We sell home therapy sets online to people whose hand is weak or stiff after a stroke or an injury. We need a pneumatic rehabilitation glove that closes and opens the fingers for them, driven by our table-top air unit.

1. It fits a left hand that measures, from the wrist's centre to the fingertips, 203 mm (middle), 195 mm (index and ring), 175 mm (little) and 140 mm (thumb). Fingers are up to 16 mm deep at the last joint and 19 mm at the middle joint. The wrist is 180 to 200 mm round.
2. It takes each finger from straight to 180 degrees of total curl, and the thumb to 100 degrees, and back. A full fist takes no more than 5 s.
3. Each fingertip presses with at least 2.5 N. The glove also straightens a limp finger, held out level and counted as 0.1 kg at its tip.
4. The air unit gives +100 to -60 kPa at 5 to 10 l/min, limits the pressure and vents if power fails. Its port is an M10 x 1.5 stud, 8 to 12 mm long, with a 5.6 mm bore. It stands up to 0.8 m away.
5. The glove stays sound at one and a half times those pressures.
6. A helper can take any one digit out of the exercise by hand, with no more than 6 N.
7. Nothing hard presses on the skin. It is used indoors with the wrist at rest.
8. Glove and hose weigh no more than 300 g.
9. It ships in a soft bag inside a parcel and must work after a 1 m drop. Our returns desk must be able to change worn air parts without sewing.
10. We expect 20,000 a year. This is a cheap product, and cost decides between workable options.

## Design

**What the hand and the air unit ask for**

The air unit fixes the pressure, so force has to come from area and leverage. The hardest press is in a fist, where the actuator is longest. The hardest lift is near straight, where it is shortest and the only help is -60 kPa.

**Decisions**

1. **One corrugated bellows along the back of each digit, on cloth that does not stretch.** Pressure lengthens the bellows and curls the finger; vacuum shortens it and pulls the finger straight. A moulded silicone bending finger would close the hand, but it opens mainly by its own springiness. Tendons would need a closing and an opening line on each digit, ten in all, plus motors, although the customer already has an air unit.

2. **Bellows 21 mm over the crests and 13.7 mm at the roots.** The mean bore is 193 mm², so +100 kPa gives 19.3 N and -60 kPa gives 11.6 N.
   - The little finger has five bends, so it needs 36 degrees at each. Its folds are then 24.4 mm long against 18 mm free, and at 0.6 N/mm they take back 3.8 N.
   - In a fist the cloth is taut, so the remaining 15.5 N acts 15.25 mm above its middle. Over a little finger of about 70 mm that is 15.5 × 15.25 / 70 = 3.4 N at the tip.
   - A middle finger of about 90 mm bends 30 degrees at each of six bends, where the folds take back 2.9 N. It gets (19.3 - 2.9) × 15.25 / 90 = 2.8 N. A 20 mm bellows with 13 mm roots has 175 mm² and would give it 2.47 N, just under the 2.5 N asked.
   - A 16 mm bellows with equally stiff folds has 112 mm² and would press with (11.2 - 3.8) × 15.25 / 70 = 1.6 N, which is too little. A 24 mm one would leave no working gap to its neighbour, because the index and middle roots are 23.7 mm apart.

3. **Bends every 23 mm.** Each has four folds between 8 mm lands. The long fingers have six bends, the little finger five and the thumb four. A fifth on the thumb would gather 58 mm of cloth instead of 36 mm. Its folds would then lift with only 4.0 N, or 0.06 N m about the cloth, where a limp thumb asks 0.08. There are no pins: the cloth is the hinge, so no axis has to be lined up with a patient's joint. A bend may take up to 40 degrees on the fingers and 25 on the thumb.

4. **Open hooks instead of closed rings.** Twenty-seven ABS guide clips hold the lands and keep the bellows from buckling sideways. A 21 mm crest will not thread through an 11.8 mm bore, so each clip is open on the thumb side and the soft land is pressed in. A worn bellows comes out the same way.

5. **Ends that hold both push and pull.** At the root, the bellows' neck snaps into a base sleeve; at the tip, its button sits in a tip anchor.
   - The worst push comes on straight, taut cloth. The folds are then 15 mm long, and their spring adds 1.8 N, making 21.1 N.
   - It acts 14.5 mm above the sole, and the two studs stand 9 mm apart along the finger. One stud is pulled with 21.1 × 14.5 / 9 = 34 N, or 4.8 MPa of direct tension on its 3 mm section. With bending, I estimate 18 to 20 MPa in stud and plate, still to be tested.
   - With studs side by side, as on the clips, the foot would rock.

6. **Cloth cut for the fist.** The knuckles take up about 28 mm as the hand closes, so the cloth gathers when it opens. The surplus is 25 to 32 mm on the fingers and 36 mm on the thumb. On a stiff digit the pressure runs this straight out first. The pockets are therefore 68 mm deep along the seam to the fingertip's seat. At least 36 mm of a finger and 32 mm of the thumb stay inside. The three long fingers also get a loop with 21 mm of room at the middle joint.

7. **Neoprene in two facings.** The orange panel and strips are knit-faced and lined with woven polyester, its warp along the fingers, because they carry the bellows' thrust for most of its way. The last 10 mm, from the seam to each sleeve's front stud, is unlined hand back, whose stretch is to be tested. The hand back and cuff are loop-faced, so the hook patches grip them anywhere. Three straps run from the cuff across the palm, up through the webs, and hook on the back of the hand.

8. **Padding over every plate.** The studs are staked flush into 1.2 mm plates under the cloth. A 2 mm knit-faced foam tape covers them and leaves 1.2 mm of foam below each plate.

9. **One stopcock for each digit.** Five electric valves would bring wiring and a controller to the hand. A bought quarter-turn stopcock needs 0.07 N m, which is 4.8 N at the end of its 29 mm lever. A two-way one would trap the air, and a finger shut off in a fist would stay bent even when the air unit vents. These are three-way stopcocks: shut, they close the feed and vent the digit. The vent is a plain hole in the barrel, as a third barb would run into the strap between index and middle finger. They may cost more than two-way ones.

10. **A manifold in a small wrist box.** One hose of about 1 m feeds five 6 mm tubes with 4 mm bore. The box pinches each tube to 5.4 mm where it leaves, which takes a tug off the barb. The tubing is a non-migrating grade because ordinary PVC plasticiser can attack ABS. Four feed tubes run without a service loop, since the wrist is at rest and the cuff is limp.

11. **A captive union nut for the M10 stud.** The stud seats on the stem's flange after about 4.6 turns. An O-ring on the stem's nose seals in the 5.6 mm bore with a fifth of squeeze.

**Making 20,000 a year**

- Cloth: steel-rule dies. The back panel, its five strips and their 64 stud holes are one blank. It is drawn in lengths from foot to foot so that each can bend; there are no seams between them.
- Clips, anchors, sleeves, plates, manifold and box: injection-moulded ABS. The clips alone come to 540,000 a year. Clips, anchors and sleeves open along the finger, with slides for the studs and for the anchors' and sleeves' side openings.
- Nipples, connector stem and nut: injection-moulded acetal. The nut is moulded with a plain bore and tapped.
- Bought: blown TPU bellows, polypropylene stopcocks, PVC tube, padding tape, O-ring and 2.2 mm tapping screws.

**Putting it together**

1. Sew the hand back, panel, cuff and straps while they lie flat.
2. Stake the sleeves, clips, anchors and box base from the skin side, with the glove open.
3. Stick the padding over the plates, then overlock the loops and pockets to the strips.
4. Push a nipple into each bellows' neck. Press the bellows in from the side, starting at the little finger.
5. Fit the finger tubes and stopcocks, and leak-test each digit.
6. Weld the manifold's lid, push on the hose and feed tubes, lay the manifold in the box while the feed tubes' other ends go on the stopcocks, and screw on the cover from below.

To change a bellows, pull off its tube, bend the next digit's sleeve aside on the limp cloth and press the bellows out sideways.

**Check against the brief**

1. Fit: met for the wrist; the cuff is drawn about 205 mm round inside and tightens from there. The middle finger has only 25 mm of surplus cloth where a fist takes about 28, so its strip must grow by 3 mm; the other digits have 28 mm or more. The loops leave 21 mm for a 19 mm middle joint. As the hand closes, that joint comes to the pocket's mouth, which has 18 mm of room, so the cloth must stretch there; to be tested. The pocket narrows toward the tip. About 26 mm behind the fingertip's seat it has 15 to 16 mm of room as drawn, so a 16 mm last joint fits tightly there; to be tested.
2. Closing: met on the fingers once that strip is longer, with 240 degrees on the long ones and 200 on the little finger against 180. The thumb's four bends give just the 100 degrees asked, so its full curl is to be tested. Opening to fully straight is judged under 3. Time: a fist takes about 0.33 l of free air, or 4.0 s at 5 l/min; to be tested.
3. Press: 2.8 N calculated on a middle finger and 3.4 N on the little finger. The bellows leave a gap of only 2.7 mm between index and middle, of which the strap there takes 1.5 mm; press and rubbing are to be tested. Straightening: the thumb has little to spare. With the cloth gathered, its tip is about 69 mm beyond the first bend, so the load asks 0.98 N × 69 mm = 0.068 N m, and the glove's own weight about 0.01 more. The folds, gathered to 15 - 36 / 5 = 7.8 mm, pull with 11.6 - 0.6 × 10.2 = 5.5 N. That is 0.15 N m about the thumb's own joint but only 0.084 about the cloth, against 0.078 asked, so whether the pocket sits snugly enough is to be tested. A long finger asks 0.12 N m and gets about 0.20, provided pocket and loop hold it close; to be tested. About the cloth it gets only 0.11, so if they sit loosely they must be made to tighten.
4. Air port and reach: met, with a hose of about 1 m.
5. Overpressure: to be tested. I estimate that the folds collapse near -125 kPa and squirm near +210 kPa. At +150 kPa a sleeve's stud is pulled with (29.0 + 1.8) × 14.5 / 9 = 50 N, which scales my stress estimate to 26 to 29 MPa. The bellows are specified for -60 to +100 kPa only, so their supplier must confirm -90 and +150.
6. Taking out a digit: met, at 4.8 N against 6, if the order caps the stopcock's torque at 6 N × 14.5 mm = 0.087 N m.
7. Skin: padded at every plate. The rear 26 mm of the box overhangs the cuff's narrow tongue on both sides, so contact with the forearm is to be tested.
8. Mass: about 220 g estimated; to be weighed.
9. Parcel drop: to be tested. Changing air parts without sewing: met.
10. Cost: not costed; quotes are needed before release. The processes suit the volume.

design.py (build123d, millimetres) builds the pieces and their assembly, and ends with product, the parts list, where each made piece names the folder of its shop programs. Its other words: bodies: what moves as one, the first standing still; joins: how the copies of a body hold; joints: a tree, each at 0 in the pose drawn; stops: copies that meet at the end of a range; cables: drawn only; order: each copy with the way it comes from, and how far; show: about six seconds of the product at work; stands: false if it is held, hung or bolted down; set: formed after fitting; slings: cloth or cord fast to two bodies; yearly: how many are made in a year; spec: the ratings, loads, sizes and flows of such a product; drives: what moves each axis; tools: tool points with their payload. Part 1 of 2:

FILE: design.py
"""Pneumatic rehabilitation glove, left hand: five bellows in hook clips on a neoprene glove, five stopcocks and a wrist manifold."""
import math
from collections import defaultdict, namedtuple
from functools import cache

from build123d import *


# The glove's frame: z = 0 is the back of the hand, +y runs to the fingertips, the thumb is at +x.
LIFT = 140
DRAFT = 0.6
FOOT_UP = (Align.CENTER, Align.CENTER, Align.MIN)

# Panel and strips are lined with woven polyester, its warp along the fingers: a bellows' 19.3 N stretches them by under 1 %
# A pattern is a list of corners (x, y, radius).
CLOTH, TAPE = 1.5, 1
Bend = namedtuple("Bend", "x y heading angle radius")  # middle of the bend in the pattern, the way to its far side, degrees downward, inner radius

# Digits: root in the pattern, splay, each bend's curl as the empty glove lies and its most, half the strip's width,
# the first clip over the pocket, the wearer's fingertip from the wrist's centre, and the stopcock's distance
# The cloth is cut for a fist, whose knuckles take up 28 mm. As the hand opens, the folds close further and gather the cloth. The glove is for a hand of 203 mm.
# On a stiff finger the pressure first runs the gathered cloth straight out, so each pocket is deeper than its digit's surplus:
# 68 against 25 to 32 on the fingers and 36 on the thumb. Straight and gathered, a pocket's bottom is stretched by under a tenth.
Digit = namedtuple("Digit", "x y splay curls most half pocket fingertip valve swing lean")
FINGER_HALF, THUMB_HALF = 13, 16
FINGER_END, THUMB_END = (25, 10), (25, 15)  # the bends over a pocket
DIGITS = {
    "thumb": Digit(58.5, -27, -27.5, (10, 10, *THUMB_END), 25, THUMB_HALF, 3, 140, 45, 5, -40),
    "index": Digit(23.7, -6.5, 0, (10, 10, 40, 40, *FINGER_END), 40, FINGER_HALF, 5, 195, 41, 0, 5),
    "middle": Digit(0, 0, 4, (10, 10, 25, 40, *FINGER_END), 40, FINGER_HALF, 5, 203, 51, -8, 16),
    "ring": Digit(-27.5, -5.5, 10, (25, 40, 25, 25, *FINGER_END), 40, FINGER_HALF, 5, 195, 54, 0, 14),
    "little": Digit(-60, -16, 8, (25, 10, 40, *FINGER_END), 40, FINGER_HALF, 4, 175, 49, 25, 28),
}
PITCH, FLAT, AHEAD = 23, 6.5, 6  # clip to clip along the cloth; flat cloth from a clip's middle, and where the next length of a strip begins
HINGE_H = 1  # a bend's axis above the cloth, which puckers up as it bends
STRIP_X = 1  # a strip lies evenly under its clips' feet, which leaves 3.5 on each side for the overlock seam
THUMB_FOLD, RING_FOLD = Bend(42, 0, -9, 45, 8), Bend(-12.5, 0, 180, 5, 20)
SKIRT_ANGLE, SKIRT_RADIUS, SKIRT = 70, 8, 18  # the cloth turns down round both edges of the hand
LOOP_CLIP, LOOP_ROOM, BAND_TOP, BAND_WAIST = 4, 21, 8, 2.5  # a long finger's loop: its clip, room for the middle joint, half length at the seam and under the finger
POCKET_ROOM, MOUTH_SEAM, MOUTH_UNDER = 18, 8, 2  # room for the finger at a pocket's mouth; the mouth behind its clip, at the seam and under the finger
TIP, TIP_SEAT, TIP_FOLD = 24, 14, Bend(0, 13, 90, 45, 8)  # beyond the tip anchor: the strip's end, the fingertip, and where the strip turns down over it
LINER, LINER_W, LINER_FROM, LINER_TO = 2, 20, -28, 9.5  # padding tape over all the plates, from behind the base sleeve to beyond the tip anchor's plate
CUFF_FRONT, CUFF_WIDE, CUFF_FLAT, CUFF_RADIUS = -52, 64, 19, 20
TONGUE_HALF, TONGUE_END = 12, -141  # the cuff's tongue under the wrist box
PATCH, SMALL_PATCH = (17, 26), (11, 20)
OVERLOCK = ((2, 0.3), (0.8, 2.2))  # the overlock seam's two rows: thickness, and distance from the edge

AXIS_H, CREST_D, ROOT_D, LAND_D, NECK_D = 14.5, 21, 13.7, 12, 10
FOLDS, CREST_FLAT, FLASH, FLASH_AT = 4, 0.4, 0.15, 65  # the blow mould's parting line stands FLASH proud, FLASH_AT degrees above the thumb side
SKIN, LAND_WALL, GROUP_FREE, GROUP_RATE = 0.4, 0.7, 18, 0.6  # four folds as blown: their length, and N/mm
NECK_BORE, NECK_SEAT, BEAD_D, BEAD = 6.2, 8.4, 10.4, 2  # the neck's groove lies in the sleeve's front wall and its bead behind it
NECK_THROAT, STEM_THROAT = 7.8, 6  # the side slots through which the neck snaps into the sleeve and the stem into the anchor
STEM_D, BUTTON_D, BUTTON, ANCHOR_WALL = 7, 11.5, 1.8, 2  # the closed end that the tip anchor holds

# Clips, anchors and sleeves
CLIP_L, CLIP_W, HOOK_END, POST_IN, POST_OUT = 8, 17, 25, (3.6, 9.7), (10.5, 9)
CLIP_GRIP = 0.2  # a clip's bore is that much under the land
ARCH_W, SLEEVE_L, SLEEVE_FRONT, SLEEVE_WALL, WINDOW = 19, 23, -2, 2.4, (2.2, 20.3)
TOE, HEEL, TOE_W, TOE_T = 8, 6, 15, 2  # the tip anchor's toe and heel stand on its plate's posts
ANCHOR_STUDS = (TOE - HEEL) / 2  # the middle between its studs
STUD_WALL, STUD_WALL_W, STUD_WALL_RUN = 2.4, 5, 6  # its foot's walls over the studs: thickness, width, and the taper to each side
ANCHOR_STEP = 0.4  # the anchor's rear wall stands back from its cap

# Each foot has two studs, which pass the cloth and a plate and are heat-staked flush into the plate's countersinks.
# A clip's studs stand side by side. A sleeve's and an anchor's stand one behind the other, and take the bellows' moment as a push and a pull
STUD_D, STUD_SPAN, STUD_HOLE, HEAD_D, HEAD_DEPTH, LEAD_IN = 3, 9, 3.2, 5, 0.9, 0.3
POST_D, HOLE_D, PINCH = 5.2, 5.5, 0.4  # a plate's posts stand in the cloth's holes and stop on the sole when the cloth is pinched by so much
CLIP_PLATE, BACKING_PLATE, PLATE_T = (17, 8), (17, 17), 1.2
PLATE_UNDER = PINCH - CLOTH - PLATE_T
FOOT_WALL, FOOT_CORE, BOSS_D, FOOT_RIB = 1.1, 7.2, 3.6, 1.2  # a foot is cored out round its studs' bosses

# The manifold's ultrasonic shear weld: the lid's tongue stands LEAD deep in a loose mouth, on a step of BITE a side, and sinks by SINK as it melts.
# It is drawn as it stands in the welder, before it sinks
LEAD, BITE, SINK, LOOSE = 1.4, 0.2, 0.6, 0.1

# Air line: soft PVC tube 4 x 6 on barbs a fifth over its bore
TUBE_D, TUBE_BORE = 6, 4
BARB, RIDGE, NECK_RIDGE, AIRWAY = 8, 0.4, 0.5, 2.4
NIPPLE_D, NIPPLE_FLANGE, NIPPLE_IN, NIPPLE_BORE = 10, 1.2, 3.4, 4

# Stopcock, bought: its plug is snapped tight into the barrel and turns with 0.07 N m, which is 5 N on one wing.
# It is a three-way one: shut, it closes the feed and vents its digit through a plain hole in the barrel
BARREL_D, BARREL_Z, LEVER, WING, LEVER_Z, DISH_D, DISH = 13.4, (-9, 8), 29, 4.2, (9, 12.8), 7.4, 2
RIM_GROOVE, RIM_GROOVE_Z = 0.5, (4.6, 6)
SEAT_D, CONE, SEAT_END, PLUG_TIGHT, PLUG_BEAD, SKIRT_BORE = 7, 0.1, -4, 0.02, 0.4, 10.6
SHUT, LUG, LUG_IN, NOTCH_D = 90, 40, 3, 11  # a lug runs in a notch inside the rim, from open to shut

# Wrist box with the manifold
BOX_Y, BOX_WALL, PORT_Z, BOX_H, TUBE_GRIP = -121, 1.3, 9, 17.4, 0.6
BOX_OUTLINE = [(-31, -21, 5), (31, -21, 5), (34, 15, 6), (0, 22, 60), (-34, 15, 6)]
BOX_SCREWS, BOX_PLATES, TOWER_H, HEAD_SEAT = [(x, y) for y in (12, -14) for x in (-16, 16)], (14, -10), 5, 2.8
MANIFOLD, MANIFOLD_Y, MANIFOLD_TOP, LID_T = (57, 9), -1, 13.4, 1.2
OUTLETS, THUMB_PORT, SUPPLY_PORT = {"little": -24, "ring": -8, "middle": 8, "index": 24}, 8, -8
THUMB_LOOP = 18

# Hose connector: union nut M10 x 1.5 for the pump unit's air port, a stud of 8 to 12 mm. After 4.6 turns the stud's end bears on the flange,
# and its 5.6 bore squeezes the O-ring by a fifth
NUT_D, NUT_L, NUT_THREAD, NUT_PITCH, NUT_TAP, NUT_WALL, FLUTES = 14, 12.5, 10, 1.5, 8, 2, 12
COLLAR_D, COLLAR, FLANGE_D, FLANGE, NOSE_D, NOSE = 5.2, 2.4, 7.7, 3.5, 5.3, 6
O_RING, GROOVE, GROOVE_AT = (4, 1), 1.4, 9
COIL_AT, COIL_R, COIL_TURNS = (0, -146), 31, 3.75  # a hose of 1 m

# The pump is taken to give +100 and -60 kPa: 19.3 N and 11.6 N on the folds' mean bore, 15.25 above the middle of the cloth.
# All groups are alike, so one pressure curls all bends alike; vented, each rests at 11 degrees, as a relaxed hand does.
# The drives are rated at their weakest, straight and with the cloth gathered: 0.1 to 0.11 N m on a finger and 0.08 on the thumb.
# A worn finger turns about its own joints, 28 below the bellows, where the same pull gives 1.8 times as much.
# At their longest the folds would collapse at -125 kPa and squirm at +210 kPa, both twice what the pump gives.
PRESSURE, VACUUM, MEAN_BORE, FIST_CURL = 0.1, 0.06, 193, 28  # N/mm2, mm2, degrees a bend

# Straps: all three are sewn to the cuff under the wrist, cross the palm, come up through a web and hook on the back of the hand,
STRAP_TAB = [(39, 22, 1), (34, -4, 20), (34, -32, 8), (25, -41, 6), (31, -53, 9), (49, -50, 12), (58.5, -15, 40), (68, 20, 1)]
TAB_PATCH, TAB_EDGE = (43.5, -17, -10), Bend(43.9, -35, -30, 62, 1.5)  # the tab's edge rides up on the thumb's sleeve
STRAP_OVER, STRAP_UNDER = Bend(52, 39, 82, 104, 8), Bend(61, 77.5, 65, 77.5, 8)  # round the thumb's web and back across the palm
STRAP_PAD = [(37, 15, 2), (70, 12, 2), (69, 28, 20), (62, 42, 20)]
PAD_SEAM, BAR_TACK = [(53, 15), (56, 44)], [(50, 11), (56, 11)]
STRAP_HALF, STRAP_END = 10, (84, 178)
PALM_Z, TIE_W, TIE_END = -CLOTH - 2 * CUFF_RADIUS, 12, CUFF_FRONT - 18
INDEX_STRAP = [(-62, 0, 5), (46, 0, 3), (46, -56, 1), (46 + TIE_W, -56, 1), (46 + TIE_W, 8, 12), (10, 20, 40), (-28, 20, 40), (-62, 11, 5)]
INDEX_STRAP_AT, INDEX_PATCH, INDEX_FOOT_R = (12.7, 0, 1), (-44, 6.5, 90), 3
PALM_TIE = [(-8, 57, 1), (-11, TIE_END, 2), (-11 + TIE_W, TIE_END, 2), (-8 + TIE_W, 57, 1)]
RING_STRAP = [(-46.5, 43, 20), (-46, 62, 20), (-35, 100, 40), (-12, 194, 2), (-12 - TIE_W, 196, 2), (-52, 80, 40), (-52.5, 43, 20), (-50, 10, 30), (-47, -5, 20), (-51, -22, 15),
              (-50.5, -35, 15), (-39, -54, 15), (-39, -76, 5), (-26.5, -76, 5), (-27, -48, 15), (-31, -34, 15), (-35, -13, 40), (-44.5, 12, 40)]
RING_STRAP_Z, RING_STRAP_ROOT, RING_STRAP_TAIL = 21, Bend(-48, 16, 90, 60, 8), Bend(-42, -37, -90, 29, 8)
RING_PATCH = (-35, -52, 20)


# ---- Cloth: a pattern, rolled over its bends

def allowance(bend):
    return math.radians(bend.angle) * (bend.radius + CLOTH / 2)


def bend_line(bend):
    return Pos(bend.x, bend.y) * Rot(Z=bend.heading)


def rolled(bend, share=1):
    """Where the pattern lies after that share of a bend."""
    half, middle, line = allowance(bend) / 2, bend.radius + CLOTH, bend_line(bend)
    return line * Pos(-half, 0, -middle) * Rot(Y=bend.angle * share) * Pos(half - 2 * half * share, 0, middle) * line.inverse()


def facet(p, *folds):
    """Where a point of a pattern lies that is rolled over one of those folds."""
    for fold in folds:
        share = (bend_line(fold).inverse() * Pos(p)).position.X / allowance(fold) + 0.5
        if share > 0:
            return rolled(fold, min(share, 1))
    return Location()


def outline(corners, holes=()):
    with BuildSketch() as sketch:
        Polygon(*[c[:2] for c in corners], align=None)
        for x, y, radius in corners:
            if radius:
                fillet(sketch.vertices().sort_by_distance((x, y, 0))[0], radius)
        if holes:
            with Locations(*holes):
                Circle(HOLE_D / 2, mode=Mode.SUBTRACT)
    face = sketch.face()
    return face if face.normal_at().Z > 0 else -face


def side_of(face, bend, way):
    border = bend_line(bend) * Pos(way * allowance(bend) / 2, 0)
    return face.split(Plane(border * Rot(Y=90)), Keep.TOP if way > 0 else Keep.BOTTOM)


def bend_zone(face, bend):
    """The cloth within a bend, through its sections along the bend."""
    steps, sections = max(4, round(bend.angle / 5)), []
    for share in (k / steps for k in range(steps + 1)):
        line = bend_line(bend) * Pos((share - 0.5) * allowance(bend), 0)
        cut = face.intersect(line * Edge.make_line((0, -300), (0, 300)))
        ends = [(line.inverse() * Pos(v.center())).position.Y for e in cut for v in e.vertices()]
        corners = [(0, min(ends), 0), (0, max(ends), 0), (0, max(ends), -CLOTH), (0, min(ends), -CLOTH)]
        sections.append(rolled(bend, share) * line * Wire.make_polygon(corners))
    return Solid.make_loft(sections)


Pattern = namedtuple("Pattern", "corners holes wings", defaults=((), ()))  # wings: rows of bends, each from the flat middle outward


def cloth(pattern):
    middle = blank = outline(pattern.corners, pattern.holes)
    with BuildPart() as part:
        for wing in pattern.wings:
            middle = side_of(middle, wing[0], -1)
        extrude(middle, CLOTH, dir=(0, 0, -1))
        for wing in pattern.wings:
            at, rest = Location(), blank
            for bend, after in zip(wing, [*wing[1:], None]):
                add(at * bend_zone(rest, bend))
                at, rest = at * rolled(bend), side_of(rest, bend, 1)
                add(at * Solid.extrude(side_of(rest, after, -1) if after else rest, (0, 0, -CLOTH)))
    return part.part


def root(name):
    return Pos(DIGITS[name].x, DIGITS[name].y) * Rot(Z=DIGITS[name].splay)


def spot(name, x, y, radius=None):
    """A point of the hand's pattern, measured from a digit's root."""
    p = (root(name) * Pos(x, y)).position
    return (p.X, p.Y) if radius is None else (p.X, p.Y, radius)


def edge(name, side):
    """A strip's edge, from its bellows' axis: side 1 is toward the thumb."""
    return STRIP_X + side * DIGITS[name].half


def skirt(name, side):
    bend = Bend(0, 0, DIGITS[name].splay + 90 - 90 * side, SKIRT_ANGLE, SKIRT_RADIUS)
    x, y = spot(name, edge(name, side) + side * (0.5 + allowance(bend) / 2), 0)
    return bend._replace(x=x, y=y)


HAND_WINGS = ([THUMB_FOLD, skirt("thumb", 1)], [RING_FOLD, skirt("little", -1)])
LITTLE_HEM, THUMB_HEM = edge("little", -1) - SKIRT, edge("thumb", 1) + SKIRT
SLEEVE_Y = SLEEVE_FRONT - SLEEVE_L / 2
STUDS = (-STUD_SPAN / 2, STUD_SPAN / 2)
CLIP_HOLES, ANCHOR_HOLES = [(x, 0) for x in STUDS], [(0, ANCHOR_STUDS + y) for y in STUDS]
ANCHOR_PLATE_AT = Pos(0, ANCHOR_STUDS) * Rot(Z=90)
SEAM = [spot("little", LITTLE_HEM, 1, 0), spot("little", 16, 1, 0), spot("ring", 0, 1, 0), spot("middle", 0, 1, 0), spot("index", 0, 2, 0),
        spot("thumb", -10, 1, 0), spot("thumb", THUMB_HEM, 1, 0)]
WEBS = {"thumb": (0, 52), "index": (46, 0), "middle": (0, 46), "ring": (46, 0), "little": (0, 0)}  # how far a web reaches forward on a digit's thumb side and on its other


def back_pattern(front, feet, wings=()):
    """The orange back of the glove. front gives a digit's corners, from its thumb side round; feet, how many of its feet have their holes."""
    corners = [*SEAM, spot("thumb", THUMB_HEM, PITCH, 4), *[corner for name in DIGITS for corner in front(name)], spot("little", LITTLE_HEM, PITCH, 4)]
    holes = [spot(name, x, k * PITCH + y) for name, digit in DIGITS.items() for k in range(1, feet(name) + 1) for x, y in (ANCHOR_HOLES if k > len(digit.curls) else CLIP_HOLES)]
    return Pattern(corners, holes, wings)


def whole_strip(name):
    """A digit's strip to its round end. Index and middle finger part at their web."""
    digit = DIGITS[name]
    end = (len(digit.curls) + 1) * PITCH + TIP
    right, left = (web or PITCH + AHEAD for web in WEBS[name])
    right, left = 46 if name == "middle" else right, 52 if name == "index" else left
    return [spot(name, edge(name, 1), right, 0), *[spot(name, edge(name, side), end, digit.half - 0.1) for side in (1, -1)], spot(name, edge(name, -1), left, 0)]


def strip_root(name):
    """Where a digit's strip leaves the hand, with the webs that reach forward beside it."""
    right, left = ([spot(name, edge(name, side) + 0.4 * side, y, r) for y, r in ((PITCH + AHEAD, 0), (web, 1)) if y] for side, web in zip((1, -1), WEBS[name]))
    return [*right[::-1], *left]


# The back is cut in one, BACK_BLANK: the panel, its five strips and all their holes. A piece can flex between two links only,
# so it is drawn as the hand's part, BACK_PANEL, and each strip's lengths from foot to foot, edge to edge in one thickness
BACK_BLANK = back_pattern(whole_strip, lambda name: len(DIGITS[name].curls) + 1)
BACK_PANEL = back_pattern(strip_root, lambda name: 1, HAND_WINGS)
HAND_BACK = Pattern(
    [*SEAM[::-1], spot("little", LITTLE_HEM, -20, 8), spot("little", -8, -34, 20), (-30, CUFF_FRONT, 0), (30, CUFF_FRONT, 0), (36, CUFF_FRONT - 26, 6), spot("thumb", 12, -40, 14), spot("thumb", THUMB_HEM, -20, 8)],
    [spot(name, 0, SLEEVE_Y + y) for name in DIGITS for y in STUDS], HAND_WINGS)


def cuff_pattern():
    inner, outer = Bend(0, 0, 0, 180, CUFF_RADIUS), Bend(0, 0, 180, 180, CUFF_RADIUS + (CLOTH + TAPE) / 2)
    right, left, back = 3 * CUFF_FLAT + allowance(inner), -3 * CUFF_FLAT - allowance(outer), CUFF_FRONT - CUFF_WIDE
    holes = [(x, BOX_Y + y) for x, y in [*[(x, y) for x in STUDS for y in BOX_PLATES], *BOX_SCREWS[:2]]]  # the box's studs, and a driver's way to its front screws
    tongue = [(-TONGUE_HALF, back, 2), (-TONGUE_HALF, TONGUE_END, 4), (TONGUE_HALF, TONGUE_END, 4), (TONGUE_HALF, back, 2)]
    return Pattern([(left, back, 16), *tongue, (right, back, 8), (right, CUFF_FRONT, 8), (left, CUFF_FRONT, 16)], holes,
                   ([inner._replace(x=CUFF_FLAT + allowance(inner) / 2)], [outer._replace(x=-CUFF_FLAT - allowance(outer) / 2)]))


def knuckle_radius(curl):
    return (PITCH - 2 * FLAT) / math.radians(curl) - CLOTH / 2


def knuckle_reach(curl, height):
    """From a clip's middle to where its line meets the next clip's, at that height above the cloth."""
    return FLAT + (knuckle_radius(curl) + CLOTH + height) * math.tan(math.radians(curl / 2))


def step(curl):
    """From one clip to the next."""
    return rolled(Bend(0, PITCH / 2, 90, curl, knuckle_radius(curl))) * Pos(0, PITCH) if curl else Pos(0, PITCH)


def strip_pattern(half, curl, tip=False):
    """A strip's length: one bend, and the flat under the foot beyond it. The last one turns down over the fingertip."""
    left, right, knuckle = STRIP_X - half, STRIP_X + half, Bend(0, -PITCH / 2, -90, curl, knuckle_radius(curl))
    front = [(right, TIP, half - 0.1), (left, TIP, half - 0.1)] if tip else [(right, AHEAD, 0), (left, AHEAD, 0)]
    return Pattern([(left, AHEAD - PITCH, 0), (right, AHEAD - PITCH, 0), *front], ANCHOR_HOLES if tip else CLIP_HOLES, ([knuckle], [TIP_FOLD]) if tip else ([knuckle],))


def trough_pattern(half, side):
    """Cloth that is rolled round under a finger, from one edge of its strip to the other. side: its corners (y, height above its bottom, radius). Its first side lies flat."""
    bend = Bend(0, 0, 0, 180, half - CLOTH)
    corners = [(allowance(bend) / 2 + height - half, y, radius) for y, height, radius in side]
    return Pattern([*corners, *[(-x, y, radius) for x, y, radius in corners[::-1]]], (), ([bend],))


def trough_place(half):
    """From the middle of a trough's bottom to its pattern."""
    return Pos(STRIP_X + half, 0, half - math.pi * (half - CLOTH / 2) / 2) * Rot(Y=90)


LOOP_DEPTH = LINER + LOOP_ROOM + CLOTH


def band_pattern():
    """A loop under the finger, waisted so that the finger can curl."""
    return trough_pattern(FINGER_HALF, [(-BAND_WAIST, 2, 20), (-BAND_TOP, LOOP_DEPTH, 1), (BAND_TOP, LOOP_DEPTH, 1), (BAND_WAIST, 2, 20)])


def pocket_lines(half, curls):
    """From a pocket's first clip: the line of its bottom, which runs straight from the mouth to the strip's end, and the corners of the strip's underside along it."""
    at, corners = Location(), [(Pos(0, -MOUTH_SEAM, -CLOTH), 1)]
    for curl in curls:
        corners.append((at * Pos(0, knuckle_reach(curl, -CLOTH), -CLOTH), knuckle_radius(curl)))
        at *= step(curl)
    fold = TIP_FOLD.y - allowance(TIP_FOLD) / 2 + TIP_FOLD.radius * math.tan(math.radians(TIP_FOLD.angle / 2))
    corners += [(at * Pos(0, fold, -CLOTH), TIP_FOLD.radius), (at * rolled(TIP_FOLD) * Pos(0, TIP - 0.5, -CLOTH), half)]
    mouth = Vector(0, -MOUTH_UNDER, -2 * CLOTH - LINER - POCKET_ROOM + FINGER_HALF - half)
    run = corners[-1][0].position - mouth
    return Pos(mouth) * Rot(X=math.degrees(math.atan2(run.Z, run.Y))), corners


def pocket_pattern(half, curls):
    """A stall for the finger's last two bones, or the whole thumb: one flat blank, overlocked to the strip's edges and round its end."""
    bottom, corners = pocket_lines(half, curls)
    rim = [((bottom.inverse() * at).position, radius) for at, radius in corners]
    return trough_pattern(half, [(0, 2, half), *[(p.Y, p.Z, radius) for p, radius in rim]])


def thumb_strap_pattern():
    x, y = STRAP_END
    along = Vector(x - STRAP_OVER.x, y - STRAP_OVER.y).normalized()
    hem = lambda px, py, side, radius: (px + side * STRAP_HALF * along.Y, py - side * STRAP_HALF * along.X, radius)
    return Pattern([*STRAP_PAD, hem(x, y, 1, 4), hem(x, y, -1, 4), hem(STRAP_OVER.x, STRAP_OVER.y + 4, -1, 20), (STRAP_PAD[0][0], 32, 20)], (), ([STRAP_OVER, STRAP_UNDER],))


def patch_pattern(size):
    w, l = size[0] / 2, size[1] / 2
    return Pattern([(-w, -l, 1), (w, -l, 1), (w, l, 1), (-w, l, 1)])


def make_back_panel():
    return cloth(BACK_PANEL)


def make_hand_back():
    return cloth(HAND_BACK)


def make_cuff():
    return cloth(cuff_pattern())


@cache
def make_strip(half, curl, tip=False):
    return cloth(strip_pattern(half, curl, tip))


@cache
def make_band():
    return cloth(band_pattern())


@cache
def make_pocket(half, curls):
    return cloth(pocket_pattern(half, curls))


def plate_outline(size):
    with BuildSketch(Plane.XY.offset(PLATE_UNDER)) as sketch:
        RectangleRounded(*size, min(size) / 2 - 0.5)
    return sketch.sketch


def plate_dent(size):
    """The room that a plate takes in the liner's foam."""
    with BuildPart() as dent:
        extrude(plate_outline(size), CLOTH)
    return dent.part


@cache
def make_liner(curl, tip=False):
    """One unbroken length of tape a digit, drawn as it lies, from foot to foot. Curl 0 is its root, under the sleeve and the first clip"""
    end = ANCHOR_STUDS + LINER_TO if tip else AHEAD
    with BuildPart() as liner:
        with BuildSketch(Plane.XZ.offset(-end)):
            with Locations((STRIP_X, -CLOTH - LINER / 2)):
                Rectangle(LINER_W, LINER)
        extrude(amount=end + (FLAT if curl else PITCH - LINER_FROM))
        if tip:
            fillet(liner.edges().filter_by(Axis.Z).group_by(Axis.Y)[-1], LINER_W / 2 - 1)
        if curl:
            revolve(liner.faces().sort_by(Axis.Y)[0], Axis((0, -FLAT, -CLOTH - knuckle_radius(curl)), (1, 0, 0)), curl)
            extrude(liner.faces().filter_by(GeomType.PLANE).sort_by(Axis.Y)[0], FLAT - AHEAD)
        add(ANCHOR_PLATE_AT * plate_dent(BACKING_PLATE) if tip else plate_dent(CLIP_PLATE), mode=Mode.SUBTRACT)
        if not curl:
            add(Pos(0, SLEEVE_Y - PITCH) * plate_dent(BACKING_PLATE), mode=Mode.SUBTRACT)
    return liner.part


def make_box_liner():
    """The same tape over the wrist box's two plates"""
    with BuildPart() as liner:
        with BuildSketch(Plane.XY.offset(-CLOTH)):
            with Locations((0, sum(BOX_PLATES) / 2)):
                Rectangle(LINER_W, BOX_PLATES[0] - BOX_PLATES[1] + 2 * LINER_TO)
        extrude(amount=-LINER)
        add([Pos(0, y) * plate_dent(BACKING_PLATE) for y in BOX_PLATES], mode=Mode.SUBTRACT)
    return liner.part


def make_thumb_strap():
    return cloth(thumb_strap_pattern())


def strap_tab_pattern():
    """It is laid out from its underside, since its edge turns up."""
    return Pattern([(-x, y, radius) for x, y, radius in STRAP_TAB], (), ([TAB_EDGE._replace(x=-TAB_EDGE.x, heading=180 - TAB_EDGE.heading)],))


def make_strap_tab():
    return cloth(strap_tab_pattern())


def index_strap_pattern():
    """It stands on edge between two bellows and goes down between their fingers; its foot turns flat under the palm tie."""
    foot = Bend(0, 0, -90, 90, INDEX_FOOT_R)
    return Pattern(INDEX_STRAP, (), ([foot._replace(y=PALM_Z + INDEX_FOOT_R - allowance(foot) / 2)],))


def ring_strap_pattern():
    """From its hook patch over the hand's back, down between ring and little finger, and back along the palm."""
    first = RING_STRAP_ROOT
    turn = Bend(first.x, 0, 90, 180 - first.angle, first.radius)
    fall = RING_STRAP_Z - PALM_Z - 2 * (first.radius + CLOTH)
    run = fall / math.sin(math.radians(first.angle)) + (allowance(first) + allowance(turn)) / 2
    return Pattern(RING_STRAP, (), ([first, turn._replace(y=first.y + run)], [RING_STRAP_TAIL]))


def make_index_strap():
    return cloth(index_strap_pattern())


def make_palm_tie():
    return cloth(Pattern(PALM_TIE))


def make_ring_strap():
    return cloth(ring_strap_pattern())


@cache
def make_patch(size):
    with BuildPart() as patch:
        extrude(outline(patch_pattern(size).corners), -TAPE)
    return patch.part


# ---- Bellows. Each is one unbroken, straight tube, which its cloth curls. It is drawn as it lies, in lengths from clip to clip; they are no joints

def fold_run(curl):
    """Length of a group of folds along its axis."""
    if not curl:
        return PITCH - CLIP_L
    return (knuckle_reach(curl, AXIS_H) - CLIP_L / 2) / math.tan(math.radians(curl / 2)) * math.radians(curl)


def on_axis(curl, s):
    """The place on a group's axis, s from the start of its folds."""
    run, start = fold_run(curl), Pos(0, CLIP_L / 2, AXIS_H)
    if not curl:
        return start * Pos(0, s)
    bent, radius = min(max(s, 0), run), run / math.radians(curl)
    return start * Pos(0, 0, -radius) * Rot(X=-curl * bent / run) * Pos(0, s - bent, radius)


def ring(d, flash):
    """A round section across y; with flash, the parting line stands on it."""
    if not flash:
        return Wire.make_circle(d / 2, Plane.XZ)
    polar = lambda r, angle: Vector(r, 0, 0).rotate(Axis.Y, -FLASH_AT - angle)
    left, right, peak = polar(d / 2, 1.5), polar(d / 2, -1.5), polar(d / 2 + (flash if d > LAND_D else flash / 5), 0)
    return Wire([Edge.make_three_point_arc(left, polar(d / 2, 180), right), Edge.make_line(right, peak), Edge.make_line(peak, left)])


def through(curl, rows, flash=0):
    return Solid.make_loft([on_axis(curl, s) * ring(d, flash) for s, d in rows], ruled=True)


def turned(rows):
    """A round piece about a bellows' axis, through rows of (y, diameter)."""
    with BuildPart() as part:
        with BuildSketch(Plane.XY.offset(AXIS_H)):
            Polygon((0, rows[0][0]), *[(d / 2, y) for y, d in rows], (0, rows[-1][0]), align=None)
        revolve(axis=Axis((0, 0, AXIS_H), (0, 1, 0)))
    return part.part


NECK_END = SLEEVE_FRONT - SLEEVE_WALL - BEAD
INTO, STEM_BORE = 1, STEM_D - 2.4  # a length is drawn that far into the next clip, where the next begins
STEM_FROM = INTO - CLIP_L / 2


def bellows_room(curl, tip):
    run = fold_run(curl)
    pitch = run / FOLDS
    slope = (pitch - CREST_FLAT) / (CREST_D - ROOT_D)
    squeeze = 1 - ROOT_D / 2 * math.radians(curl) / run  # the folds crowd together on the inside of the curl
    flank = SKIN * math.hypot(1 / squeeze, slope)  # a flank's thickness along the axis
    crest, core, land = CREST_D - 2 * (flank - CREST_FLAT / 2 + 0.1) / slope, ROOT_D - 2 * SKIN, LAND_D - 2 * LAND_WALL
    lip, mouth = flank - SKIN * slope, land if curl else NECK_BORE
    rows = [(-CLIP_L if curl else NECK_END - CLIP_L, mouth), (lip + 0.2, mouth)]
    for k in range(FOLDS):
        rows += [((k + 0.5) * pitch - 0.1, crest), ((k + 0.5) * pitch + 0.1, crest), ((k + 1) * pitch - lip, core), ((k + 1) * pitch + lip, core)]
    end = [(run - 1, STEM_BORE), (run + CLIP_L, STEM_BORE)] if tip else [(run - lip - 0.2, land), (run + CLIP_L, land)]
    return through(curl, rows[:-2] + end)


@cache
def make_bellows(curl, tip=False):
    """Four folds between two lands. Curl 0 is the inlet group with the neck; the tip group closes to the stem."""
    run = fold_run(curl)
    pitch = run / FOLDS
    rows = [(INTO - CLIP_L, LAND_D), (0, LAND_D)] if curl else [(SLEEVE_FRONT - CLIP_L / 2, NECK_D), (0, NECK_D)]
    for k in range(FOLDS):
        rows += [((k + 0.5) * pitch - CREST_FLAT / 2, CREST_D), ((k + 0.5) * pitch + CREST_FLAT / 2, CREST_D), ((k + 1) * pitch, ROOT_D if k < FOLDS - 1 else LAND_D)]
    with BuildPart() as bellows:
        add(through(curl, rows if tip else [*rows, (run + INTO, LAND_D)], FLASH))
        if tip:
            add(step(curl) * turned([(-CLIP_L / 2 - 0.2, STEM_D), (STEM_FROM, STEM_D)]))
        if not curl:
            add(turned([(NECK_END, NECK_SEAT - 0.4), (NECK_END + BEAD - 0.6, BEAD_D), (NECK_END + BEAD, BEAD_D), (NECK_END + BEAD, NECK_SEAT), (SLEEVE_FRONT + 0.2, NECK_SEAT)]))
        add(bellows_room(curl, tip), mode=Mode.SUBTRACT)
    return bellows.part


@cache
def make_bellows_end():
    """The closed end, with the button that the tip anchor holds"""
    wall = ANCHOR_WALL - CLIP_L / 2
    with BuildPart() as end:
        add(turned([(STEM_FROM, STEM_D), (wall + 0.1, STEM_D), (wall + 0.1, BUTTON_D), (wall + BUTTON, BUTTON_D)]))
        add(turned([(STEM_FROM, STEM_BORE), (wall + BUTTON - 1.2, STEM_BORE)]), mode=Mode.SUBTRACT)
    return end.part


# ---- What holds the bellows on the cloth

def stud_head():
    """A staked head, which fills its countersink."""
    with BuildPart() as head:
        with Locations((0, 0, PLATE_UNDER)):
            Cone(HEAD_D / 2, STUD_HOLE / 2, HEAD_DEPTH, align=FOOT_UP)
    return head.part


def studs(staked):
    """A foot's two studs. As moulded, each is longer by what its head takes."""
    r, neck = STUD_D / 2, PLATE_UNDER + HEAD_DEPTH
    end = neck if staked else neck - stud_head().volume / (math.pi * r ** 2)
    with BuildPart() as stud:
        with BuildSketch(Plane.XZ):
            Polygon((0, 0.5), (r + LEAD_IN - 0.1, 0.5), (r + LEAD_IN - 0.1, 0), (r + 0.02, 0.1 - LEAD_IN), (r - 0.02, end), (0, end), align=None)
        revolve(axis=Axis.Z)
        if staked:
            add(stud_head())
    return [Pos(x, 0) * stud.part for x in STUDS]


def foot_core(left, right):
    """The hollow under a foot, round its studs' bosses and their ribs."""
    with BuildPart() as core:
        with BuildSketch(Plane.XY.offset(-0.1)):
            with Locations(((left + right) / 2, 0)):
                RectangleRounded(right - left - 2 * FOOT_WALL, CLIP_L - 2 * FOOT_WALL, 0.4)
        extrude(amount=FOOT_CORE + 0.1, taper=DRAFT)
        with BuildSketch(Plane.XY.offset(-0.1)):
            with Locations([(x, 0) for x in STUDS]):
                Rectangle(FOOT_RIB, CLIP_L)
        extrude(amount=FOOT_CORE + 1, taper=-DRAFT, mode=Mode.SUBTRACT)
        with Locations([(x, 0, -0.1) for x in STUDS]):
            Cone(BOSS_D / 2, BOSS_D / 2 + 0.08, FOOT_CORE + 1, align=FOOT_UP, mode=Mode.SUBTRACT)
    return core.part


def keyhole(d, throat):
    """A seat on the bellows' axis that is open to the thumb side: a throat, and a flared mouth."""
    with BuildSketch(Plane.XZ) as section:
        with Locations((0, AXIS_H)):
            Circle(d / 2)
            waist, mouth = math.sqrt(d ** 2 - throat ** 2) / 2 + 0.5, ARCH_W / 2 + 1
            Polygon((0, -throat / 2), (waist, -throat / 2), (mouth, -d / 2 - 0.5), (mouth, d / 2 + 0.5), (waist, throat / 2), (0, throat / 2), align=None)
    return section.sketch


def arch(width):
    with BuildSketch(Plane.XZ) as section:
        with BuildLine():
            Polyline((-width / 2, AXIS_H), (-width / 2, 0), (width / 2, 0), (width / 2, AXIS_H))
            ThreePointArc((width / 2, AXIS_H), (0, AXIS_H + width / 2), (-width / 2, AXIS_H))
        make_face()
    return section.sketch


@cache
def make_clip(staked=True):
    outer, inner, centre = CLIP_W / 2, (LAND_D - CLIP_GRIP) / 2, Vector(0, AXIS_H)
    hook, post = Vector(1, 0).rotate(Axis.Z, HOOK_END), (Vector(POST_IN) - centre).normalized()
    with BuildPart() as clip:
        with BuildSketch(Plane.XZ) as section:
            with BuildLine():
                Polyline(centre + post * inner, POST_OUT, (POST_OUT[0], 0), (-outer, 0), (-outer, AXIS_H))
                ThreePointArc((-outer, AXIS_H), (0, AXIS_H + outer), centre + hook * outer)
                Line(centre + hook * outer, centre + hook * inner)
                ThreePointArc(centre + hook * inner, (-inner, AXIS_H), centre + post * inner)
            make_face()
            fillet(section.vertices().filter_by(lambda v: v.X > 0 and v.Y > 1), 0.6)
        extrude(amount=CLIP_L / 2, both=True, taper=DRAFT)
        add(foot_core(-outer, POST_OUT[0]), mode=Mode.SUBTRACT)
        add(studs(staked))
    return clip.part


def button_slot():
    """The room in a tip anchor that takes the bellows' button from the side."""
    with BuildPart() as slot:
        with BuildSketch(Plane.XZ.offset(ANCHOR_WALL - CLIP_L / 2)) as section:
            with BuildLine():
                mouth, end, r = ARCH_W / 2 + 1, ANCHOR_WALL - ARCH_W / 2, BUTTON_D / 2 + 0.15
                Polyline((end, AXIS_H), (end, AXIS_H - r), (mouth, AXIS_H - r - 0.2), (mouth, AXIS_H + r + 0.2), (end + r, AXIS_H + r))
                RadiusArc((end + r, AXIS_H + r), (end, AXIS_H), -r)
            make_face()
            fillet(section.vertices().sort_by_distance((end, AXIS_H - r, 0))[0], 1)
        extrude(amount=CLIP_L - 2 * ANCHOR_WALL)
        draft(slot.faces().filter_by(Axis.Y), Plane.YZ.offset(end), -DRAFT)
    return slot.part


def anchor_core():
    """The hollow under a tip anchor's foot, waisted between its studs."""
    face, waist, half = CLIP_L / 2, CLIP_L / 2 - STUD_WALL, STUD_WALL_W / 2
    with BuildPart() as core:
        with BuildSketch(Plane.XY.offset(-0.1)):
            RectangleRounded(ARCH_W - 2 * FOOT_WALL, CLIP_L - 2 * FOOT_WALL, 0.4)
        extrude(amount=FOOT_CORE + 0.1, taper=DRAFT)
        with BuildSketch(Plane.XY.offset(-0.1)):
            with PolarLocations(0, 2):
                Polygon((-half, waist), (half, waist), (half + STUD_WALL_RUN, face), (-half - STUD_WALL_RUN, face), align=None)
        extrude(amount=FOOT_CORE + 1, taper=-DRAFT, mode=Mode.SUBTRACT)
    return core.part


@cache
def make_tip_anchor(staked=True):
    with BuildPart() as anchor:
        extrude(arch(ARCH_W), CLIP_L / 2, both=True, taper=DRAFT)
        chamfer(anchor.faces().sort_by(Axis.Y)[-1].edges(), 0.6)
        with BuildSketch(Plane.XZ.offset(CLIP_L / 2 - ANCHOR_WALL + 0.5)):
            with Locations((0, AXIS_H)):
                Circle(ARCH_W / 2 + 1)
                Circle(ARCH_W / 2 - ANCHOR_STEP, mode=Mode.SUBTRACT)
                Rectangle(2 * ARCH_W, ARCH_W, align=(Align.CENTER, Align.MAX), mode=Mode.SUBTRACT)
        extrude(amount=ANCHOR_WALL, mode=Mode.SUBTRACT)
        for reach, end in ((-TOE, -1), (HEEL, 0)):
            with BuildSketch(Plane.XZ):
                Rectangle(TOE_W, TOE_T, align=(Align.CENTER, Align.MIN))
            extrude(amount=reach, taper=DRAFT)
            fillet(anchor.edges().group_by(Axis.Y)[end].filter_by(lambda e: e.length < 2 * TOE_T), abs(reach) - CLIP_L / 2 - 0.5)
        add(button_slot(), mode=Mode.SUBTRACT)
        extrude(keyhole(STEM_D, STEM_THROAT), CLIP_L / 2, dir=(0, -1, 0), mode=Mode.SUBTRACT)
        add(anchor_core(), mode=Mode.SUBTRACT)
        add([ANCHOR_PLATE_AT * stud for stud in studs(staked)])
    return anchor.part


def sleeve_window():
    """One half of the window through a base sleeve, from the middle toward +x."""
    with BuildPart() as window:
        with BuildSketch(Plane.YZ):
            with Locations((0, sum(WINDOW) / 2)):
                RectangleRounded(SLEEVE_L - 2 * SLEEVE_WALL, WINDOW[1] - WINDOW[0], 1)
        extrude(amount=ARCH_W / 2 + 1, taper=-DRAFT)
    return window.part


@cache
def make_sleeve(staked=True):
    with BuildPart() as sleeve:
        extrude(arch(ARCH_W), SLEEVE_L / 2, both=True, taper=DRAFT)
        chamfer([e for f in sleeve.faces().filter_by(Axis.Y) for e in f.edges()], 0.4)
        add([sleeve_window(), Rot(Z=180) * sleeve_window()], mode=Mode.SUBTRACT)
        extrude(keyhole(NECK_SEAT, NECK_THROAT), SLEEVE_L / 2, dir=(0, 1, 0), mode=Mode.SUBTRACT)
        with Locations(Pos(0, -SLEEVE_L / 2, AXIS_H) * Rot(X=-90)):  # the finger tube's hole
            Cylinder(TUBE_D / 2 + 0.5, SLEEVE_L / 2, align=FOOT_UP, mode=Mode.SUBTRACT)
            Cone(TUBE_D / 2 + 1, TUBE_D / 2 + 0.5, 0.5, align=FOOT_UP, mode=Mode.SUBTRACT)
        add([Rot(Z=90) * stud for stud in studs(staked)])
    return sleeve.part


def plate_holes():
    """A plate's two holes: countersunk from below for the heads, and chamfered above for the studs' roots."""
    r = STUD_HOLE / 2
    with BuildPart() as hole:
        with BuildSketch(Plane.XZ):
            Polygon((0, 0), (r + LEAD_IN - 0.1, 0), (r, 0.1 - LEAD_IN), (r, PLATE_UNDER + HEAD_DEPTH), (HEAD_D / 2, PLATE_UNDER), (0, PLATE_UNDER), align=None)
        revolve(axis=Axis.Z)
    return [Pos(x, 0) * hole.part for x in STUDS]


@cache
def make_plate(size):
    """Lies between the cloth and the liner. The narrow one lets the cloth gather between the clips; the round one spreads an anchor's or a sleeve's load"""
    with BuildPart() as plate:
        extrude(plate_outline(size), PLATE_T)
        fillet(plate.faces().sort_by(Axis.Z)[0].edges(), 0.6)
        with Locations([(x, 0, PLATE_UNDER + PLATE_T) for x in STUDS]):
            Cone(POST_D / 2 + 0.05, POST_D / 2 - 0.05, CLOTH - PINCH, align=FOOT_UP)
        add(plate_holes(), mode=Mode.SUBTRACT)
    return plate.part


# ---- Air line

def barb(bore, length=BARB, ridge=RIDGE):
    """A hose barb along +y from y = 0, solid, for a tube of that bore."""
    r = bore / 2
    with BuildPart() as part:
        with BuildSketch():
            Polygon((0, 0), (r + 0.1, 0), (r + 0.1, length - 3.4), (r + ridge, length - 3), (r + 0.05, length), (0, length), align=None)
        revolve(axis=Axis.Y)
    return part.part


def airway(d, start, end):
    """A cored passage along y, narrowest at its start."""
    return Solid.make_cone(d / 2 - 0.1, d / 2, abs(end - start), Plane((0, start, 0), z_dir=(0, end - start, 0)))


NIPPLE_TIP = BEAD + SLEEVE_WALL + NIPPLE_IN


@cache
def make_nipple():
    """It is pushed into the bellows' neck while that is free to swell. In the sleeve's slot its shank backs the neck's groove, so the bead cannot pull through"""
    with BuildPart() as nipple:
        add([barb(NECK_BORE, NIPPLE_TIP, NECK_RIDGE), Pos(0, -NIPPLE_FLANGE) * Rot(Z=180) * barb(TUBE_BORE)])
        with BuildSketch(Plane.XZ):
            Circle(NIPPLE_D / 2)
        extrude(amount=NIPPLE_FLANGE)
        add([airway(AIRWAY, 0, -NIPPLE_FLANGE - BARB), airway(NIPPLE_BORE, 0, NIPPLE_TIP)], mode=Mode.SUBTRACT)
    return nipple.part


PORT = BARREL_D / 2 + BARB  # a stopcock's middle to the tip of a barb


def rim_sector(span, outer, top, depth):
    """A sector about the plug's axis that begins at the open stop."""
    start = -(SHUT + LUG) / 2
    with BuildPart() as sector:
        with BuildSketch(Plane.XY.offset(top)):
            with BuildLine():
                arc = CenterArc((0, 0), outer, start, span)
                Polyline(arc @ 1, (0, 0), arc @ 0)
            make_face()
        extrude(amount=depth, dir=(0, 0, -1), taper=DRAFT)
    return sector.part


def valve_cone(low, high, tight=0):
    return Solid.make_cone((SEAT_D + tight + CONE * low) / 2, (SEAT_D + tight + CONE * high) / 2, high - low, Plane.XY.offset(low))


@cache
def make_valve_body():
    with BuildPart() as body:
        for z in BARREL_Z:
            with BuildSketch():
                Circle(BARREL_D / 2)
            extrude(amount=z, taper=1)
        with BuildSketch(*[Plane.XY.offset(z) for z in RIM_GROOVE_Z]):
            Circle(BARREL_D)
            Circle(BARREL_D / 2 - RIM_GROOVE, mode=Mode.SUBTRACT)
        extrude(amount=RIM_GROOVE, mode=Mode.SUBTRACT)
        add([barb(TUBE_BORE, PORT), Rot(Z=180) * barb(TUBE_BORE, PORT)])
        add([valve_cone(SEAT_END, BARREL_Z[1]), airway(AIRWAY, 0, PORT), airway(AIRWAY, 0, -PORT)], mode=Mode.SUBTRACT)
        add(Rot(Z=90) * airway(AIRWAY, SEAT_D / 2 - 1, BARREL_D / 2 + 1), mode=Mode.SUBTRACT)  # the vent
        with Locations((0, 0, BARREL_Z[0])):
            Cone(SKIRT_BORE / 2 + 0.1, SKIRT_BORE / 2, SEAT_END - BARREL_Z[0], align=FOOT_UP, mode=Mode.SUBTRACT)
        add(rim_sector(SHUT + LUG, NOTCH_D / 2, BARREL_Z[1], LUG_IN + 0.5), mode=Mode.SUBTRACT)
    return body.part


@cache
def make_valve_plug():
    with BuildPart() as plug:
        with BuildSketch(Plane.XY.offset(LEVER_Z[0])) as lever:
            Circle(BARREL_D / 2 + 0.1)
            SlotOverall(LEVER, WING, rotation=90)
            fillet(lever.vertices().filter_by(lambda v: 1 < abs(v.X) and 1 < abs(v.Y) < BARREL_D / 2), 2.5)
        extrude(amount=LEVER_Z[1] - LEVER_Z[0])
        draft(plug.faces() - plug.faces().filter_by(Axis.Z), Plane.XY.offset(LEVER_Z[0]), 2)
        fillet(plug.faces().sort_by(Axis.Z)[-1].edges(), 0.7)
        add(valve_cone(SEAT_END, LEVER_Z[0], PLUG_TIGHT))
        add(rim_sector(LUG, NOTCH_D / 2 - 0.2, LEVER_Z[0], LEVER_Z[0] - BARREL_Z[1] + LUG_IN))
        foot = (SEAT_D + CONE * SEAT_END) / 2
        with Locations((0, 0, SEAT_END - LUG_IN)):  # the bead that snaps under the seat
            Cone(foot - PLUG_BEAD, foot + PLUG_BEAD, LUG_IN, align=FOOT_UP)
        with Locations((0, 0, LEVER_Z[1] - DISH)):
            Cone(DISH_D / 2 - 0.8, DISH_D / 2, DISH, align=FOOT_UP, mode=Mode.SUBTRACT)
        with Locations((0, 0, SEAT_END - LUG_IN)):
            Cylinder(foot - 1.2, LUG_IN + 1.5, align=FOOT_UP, mode=Mode.SUBTRACT)
        add([airway(AIRWAY + 0.2, 0, way * BARREL_D / 2) for way in (1, -1)], mode=Mode.SUBTRACT)
        add(Rot(Z=-90) * airway(AIRWAY, 0, BARREL_D / 2), mode=Mode.SUBTRACT)  # shut, this way meets the digit and the bore's end meets the vent
    return plug.part


def tube(edges):
    path = Wire(edges)
    with BuildPart() as part:
        with BuildSketch(Plane(path @ 0, z_dir=path % 0)):
            Circle(TUBE_D / 2)
            Circle(TUBE_BORE / 2, mode=Mode.SUBTRACT)
        sweep(path=path)
    return part.part


def ahead(at, y):
    return (at * Pos(0, y)).position


def heading(at):
    return ahead(at, 1) - at.position


def line(at, start, end):
    return Edge.make_line(ahead(at, start), ahead(at, end))


NIPPLE_AT = Pos(0, NECK_END, AXIS_H)
SWING_FROM = SLEEVE_FRONT - SLEEVE_L  # a finger tube may bend from the sleeve's rear wall to the stopcock's barb


def valve_place(digit):
    """A stopcock, from its digit's root."""
    free = digit.valve + SWING_FROM - PORT
    radius = free / math.radians(digit.swing) if digit.swing else 0
    curve = Pos(radius, 0) * Rot(Z=digit.swing) * Pos(-radius, 0) if digit.swing else Pos(0, -free)
    return Pos(0, SWING_FROM, AXIS_H) * curve * Pos(0, -PORT) * Rot(Y=digit.lean)


def make_finger_tube(name):
    digit, start = DIGITS[name], ahead(NIPPLE_AT, -NIPPLE_FLANGE)
    valve, wall = valve_place(digit), Vector(0, SWING_FROM, AXIS_H)
    if not digit.swing:
        return tube([Edge.make_line(start, ahead(valve, BARREL_D / 2))])
    return tube([Edge.make_line(start, wall), Edge.make_tangent_arc(wall, (0, -1, 0), ahead(valve, PORT)), line(valve, PORT, BARREL_D / 2)])


# ---- The wrist box

BOX_AT = Pos(0, BOX_Y)
FRONT_PORTS = {name: Pos(x, MANIFOLD_Y + MANIFOLD[1] / 2, PORT_Z) for name, x in OUTLETS.items()}
REAR_PORTS = {name: Pos(x, MANIFOLD_Y - MANIFOLD[1] / 2, PORT_Z) * Rot(Z=180) for name, x in (("thumb", THUMB_PORT), ("supply", SUPPLY_PORT))}
CEILING = MANIFOLD_TOP + SINK + LID_T + 0.1
PORTS = {**FRONT_PORTS, **REAR_PORTS}
BOX_EDGE = 22 - MANIFOLD_Y - MANIFOLD[1] / 2  # from a port to the outside of the box

def box_block(z, inset=0):
    """The box's outline, drafted from the joint between base and cover to z."""
    with BuildPart() as block:
        with BuildSketch(Plane.XY.offset(PORT_Z)):
            add(outline(BOX_OUTLINE))
            if inset:
                offset(amount=-inset)
        extrude(amount=z - PORT_Z, taper=2)
    return block.part


def box_room(z):
    """The inside of the base or the cover, from the joint to z."""
    with BuildPart() as room:
        add(box_block(z, BOX_WALL))
        fillet(room.faces().sort_by(Axis.Z)[-1 if z > PORT_Z else 0].edges(), BOX_WALL / 2)
    return room.part


def tube_notches():
    """Base and cover pinch each tube, which takes a pull off its barb."""
    return [at * Solid.make_cylinder((TUBE_D - TUBE_GRIP) / 2, BOX_EDGE, Plane((0, BARB, 0), z_dir=(0, 1, 0))) for at in PORTS.values()]


def base_hollows():
    """The screws' counterbores, which are open from below."""
    return [Pos(x, y) * Solid.make_cylinder(2.3, HEAD_SEAT) for x, y in BOX_SCREWS]


def make_box_base(staked=True):
    with BuildPart() as base:
        add(box_block(0))
        fillet(base.faces().sort_by(Axis.Z)[0].edges(), 1)
        add(box_room(BOX_WALL), mode=Mode.SUBTRACT)
        with Locations(BOX_SCREWS):
            Cone(3.6, 3.5, TOWER_H, align=FOOT_UP)
        add([Pos(0, y) * stud for y in BOX_PLATES for stud in studs(staked)])
        with Locations([(0, MANIFOLD_Y + way * (MANIFOLD[1] / 2 + 0.7), BOX_WALL) for way in (1, -1)]):  # ribs that locate the manifold
            Box(MANIFOLD[0] - 8, 1, 2.5, align=FOOT_UP)
        with Locations([(x, y, TOWER_H - 0.8) for x, y in BOX_SCREWS]):  # the cover's bosses centre in the towers
            Cylinder(2.45, 1, align=FOOT_UP, mode=Mode.SUBTRACT)
        with Locations(BOX_SCREWS):
            Cylinder(1.25, TOWER_H, align=FOOT_UP, mode=Mode.SUBTRACT)
        add([*base_hollows(), *tube_notches()], mode=Mode.SUBTRACT)
    return base.part


def cover_skin():
    with BuildPart() as skin:
        add(box_block(BOX_H))
        fillet(skin.faces().sort_by(Axis.Z)[-1].edges(), 1)
        with BuildSketch(Plane.XY.offset(BOX_H)):  # sunk face
            add(outline(BOX_OUTLINE))
            offset(amount=-2.6)
        extrude(amount=-0.7, mode=Mode.SUBTRACT)
    return skin.part


def make_box_cover():
    with BuildPart() as cover:
        add(cover_skin())
        add(box_room(CEILING), mode=Mode.SUBTRACT)
        with Locations([(x, y, TOWER_H - 0.8) for x, y in BOX_SCREWS]):
            Cone(2.3, 2.45, CEILING - TOWER_H + 0.8, align=FOOT_UP)
            Cone(0.9, 0.8, CEILING - TOWER_H, align=FOOT_UP, mode=Mode.SUBTRACT)
        add(tube_notches(), mode=Mode.SUBTRACT)
    return cover.part


def chamber_size(wider=0):
    return [size + 2 * (wider - BOX_WALL) for size in MANIFOLD]


def manifold_chamber():
    with BuildPart() as chamber:
        with BuildSketch(Plane.XY.offset(MANIFOLD_TOP)):
            with Locations((0, MANIFOLD_Y)):
                RectangleRounded(*chamber_size(), 1)
        extrude(amount=2 * BOX_WALL - MANIFOLD_TOP, taper=DRAFT)
        fillet(chamber.faces().sort_by(Axis.Z)[0].edges(), BOX_WALL / 2)
        with BuildSketch(Plane.XY.offset(MANIFOLD_TOP)):
            with Locations((0, MANIFOLD_Y)):
                RectangleRounded(*chamber_size(BITE + LOOSE), 1 + BITE + LOOSE)
        extrude(amount=-LEAD)
    return chamber.part


def make_manifold():
    with BuildPart() as manifold:
        for z in (BOX_WALL, MANIFOLD_TOP):
            with BuildSketch(Plane.XY.offset(PORT_Z)):
                with Locations((0, MANIFOLD_Y)):
                    RectangleRounded(*MANIFOLD, 2)
            extrude(amount=z - PORT_Z, taper=DRAFT)
        add([at * Pos(0, -0.5) * barb(TUBE_BORE, BARB + 0.5) for at in PORTS.values()])
        add([manifold_chamber(), *[at * airway(AIRWAY, -BOX_WALL - 0.5, BARB) for at in PORTS.values()]], mode=Mode.SUBTRACT)
    return manifold.part


def make_manifold_lid():
    with BuildPart() as lid:
        with BuildSketch():
            RectangleRounded(*MANIFOLD, 2)
        extrude(amount=LID_T)
        with BuildSketch():  # the tongue that is welded into the chamber
            RectangleRounded(*chamber_size(BITE), 1 + BITE)
            RectangleRounded(*chamber_size(BITE - LID_T), 0.4, mode=Mode.SUBTRACT)
        extrude(amount=-SINK - LEAD)
    return lid.part


def make_connector_stem():
    with BuildPart() as stem:
        with BuildSketch():
            Polygon((0, 0), (COLLAR_D / 2, 0), (COLLAR_D / 2, COLLAR), (FLANGE_D / 2, COLLAR), (FLANGE_D / 2, COLLAR + FLANGE), (NOSE_D / 2, COLLAR + FLANGE),
                    (NOSE_D / 2, COLLAR + FLANGE + NOSE - 0.5), (NOSE_D / 2 - 0.3, COLLAR + FLANGE + NOSE), (0, COLLAR + FLANGE + NOSE), align=None)
        revolve(axis=Axis.Y)
        with BuildSketch():
            with Locations((O_RING[0] / 2 + 1, GROOVE_AT)):
                Rectangle(2, GROOVE)
        revolve(axis=Axis.Y, mode=Mode.SUBTRACT)
        add(Rot(Z=180) * barb(TUBE_BORE))
        add([airway(AIRWAY, 0, -BARB), airway(AIRWAY, 0, COLLAR + FLANGE + NOSE)], mode=Mode.SUBTRACT)
    return stem.part


@cache
def make_union_nut(tapped=True):
    core = NUT_THREAD - NUT_PITCH
    with BuildPart() as nut:
        with BuildSketch():
            Circle(NUT_D / 2)
            with PolarLocations(NUT_D / 2 + 0.6, FLUTES, 180 / FLUTES):
                Circle(1.2, mode=Mode.SUBTRACT)
        extrude(amount=NUT_L, taper=DRAFT)
        Cylinder(COLLAR_D / 2 + 0.15, NUT_WALL, align=FOOT_UP, mode=Mode.SUBTRACT)
        with Locations((0, 0, NUT_WALL)):
            Cone(core / 2 - 0.2, core / 2, NUT_L - NUT_WALL, align=FOOT_UP, mode=Mode.SUBTRACT)
        if tapped:
            with Locations((0, 0, NUT_L - NUT_TAP)):
                Cylinder(NUT_THREAD / 2, NUT_TAP, align=FOOT_UP, mode=Mode.SUBTRACT)
    return nut.part


def make_o_ring():
    with BuildPart() as ring:
        Torus(sum(O_RING) / 2, O_RING[1] / 2)
    return ring.part


def make_screw():
    with BuildPart() as screw:  # tapping screw 2.2 x 9.5
        with BuildSketch(Plane.XZ):
            Polygon((0, -9.5), (0.2, -9.5), (1.1, -7.74), (1.1, 0), (2.1, 0), (2.1, 1.06), (1.4, 1.83), (0, 1.83), align=None)
        revolve(axis=Axis.Z)
    return screw.part


# ---- Where everything lies

def stations(name):
    """A digit's root, its clips and its tip anchor."""
    facet = {"thumb": rolled(THUMB_FOLD), "ring": rolled(RING_FOLD), "little": rolled(RING_FOLD)}.get(name, Location())
    places = [facet * root(name)]
    for curl in (0, *DIGITS[name].curls):
        places.append(places[-1] * step(curl))
    return places


STATIONS = {name: stations(name) for name in DIGITS}
VALVES = {name: STATIONS[name][0] * valve_place(digit) for name, digit in DIGITS.items()}


def make_feed_tube(name):
    """The thumb's loops round to the rear of the box"""
    valve, port = VALVES[name], BOX_AT * PORTS[name]
    points, ways = [ahead(valve, -PORT), ahead(port, BOX_EDGE)], [-heading(valve), -heading(port)]
    edges = [line(valve, -BARREL_D / 2, -PORT)]
    if name == "thumb":
        abreast, beside = (Vector(THUMB_PORT + 2 * THUMB_LOOP, y, PORT_Z) for y in (BOX_Y - 8, points[1].Y))
        edges += [Edge.make_spline([points[0], abreast], [ways[0], (0, -1, 0)]), Edge.make_line(abreast, beside), Edge.make_tangent_arc(beside, (0, -1, 0), points[1])]
    else:
        edges.append(Edge.make_spline(points, ways))
    return tube([*edges, line(port, BOX_EDGE, 0.2)])


CONNECTOR = Pos(COIL_AT[0] - COIL_R - 26, COIL_AT[1] - 10, NUT_D / 2 - LIFT) * Rot(Z=20)


def make_supply_hose():
    """It hangs from the box and lies coiled on the table"""
    port, rise = BOX_AT * PORTS["supply"], COIL_TURNS * (TUBE_D + 1)
    coil = Pos(*COIL_AT, TUBE_D / 2 + rise - LIFT) * Rot(Z=180) * Rot(X=180) * Edge.make_helix(TUBE_D + 1, rise, COIL_R)
    out = ahead(port, BOX_EDGE)
    drop = Edge.make_spline([out, out + Vector(-12, -40, -54), coil @ 0], [heading(port), coil % 0])
    tail = Edge.make_spline([coil @ 1, ahead(CONNECTOR, -BARB)], [coil % 1, heading(CONNECTOR)])
    return tube([line(port, 0.2, BOX_EDGE), drop, coil, tail, line(CONNECTOR, -BARB, 0)])


GLOVE = Pos(0, 0, LIFT)
TAB_AT = rolled(THUMB_FOLD, 1 / 3) * Pos(0, 0, TAPE + CLOTH)
PAD_AT = TAB_AT * Pos(0, 0, CLOTH)
INDEX_STRAP_PLACE = Pos(INDEX_STRAP_AT[:2]) * Rot(Z=INDEX_STRAP_AT[2]) * Plane.YZ.location
RING_STRAP_PLACE = Pos(0, 0, RING_STRAP_Z)
TAB_PATCH_AT = TAB_AT * Pos(*TAB_PATCH[:2], -CLOTH) * Rot(Z=TAB_PATCH[2])
RING_PATCH_AT = RING_STRAP_PLACE * rolled(RING_STRAP_TAIL) * Pos(*RING_PATCH[:2], -CLOTH) * Rot(Z=RING_PATCH[2])
INDEX_PATCH_AT = INDEX_STRAP_PLACE * Pos(*INDEX_PATCH[:2], TAPE) * Rot(Z=INDEX_PATCH[2])
CUFF_PATCH_AT = Pos(0, CUFF_FRONT - CUFF_WIDE / 2, -2 * (CUFF_RADIUS + CLOTH))

PLACES, BODIES, JOINS, JOINTS, SLINGS, DRIVES = defaultdict(list), defaultdict(list), [], [], [], []


def put(piece, at, body="frame"):
    PLACES[piece].append(GLOVE * at)
    BODIES[body].append(copy := f"{piece}-{len(PLACES[piece])}")
    return copy


def point(at, x=0, y=0, z=0):
    return [round(v, 2) for v in (GLOVE * at * Pos(x, y, z)).position]


def way(at, x=0, y=0, z=0):
    return [round(v, 4) for v in (at * Pos(x, y, z)).position - at.position]


def step_in(copies, at, x, y, z, travel):
    return {"put": copies if isinstance(copies, list) else [copies], "from": way(at, x, y, z), "travel": travel}
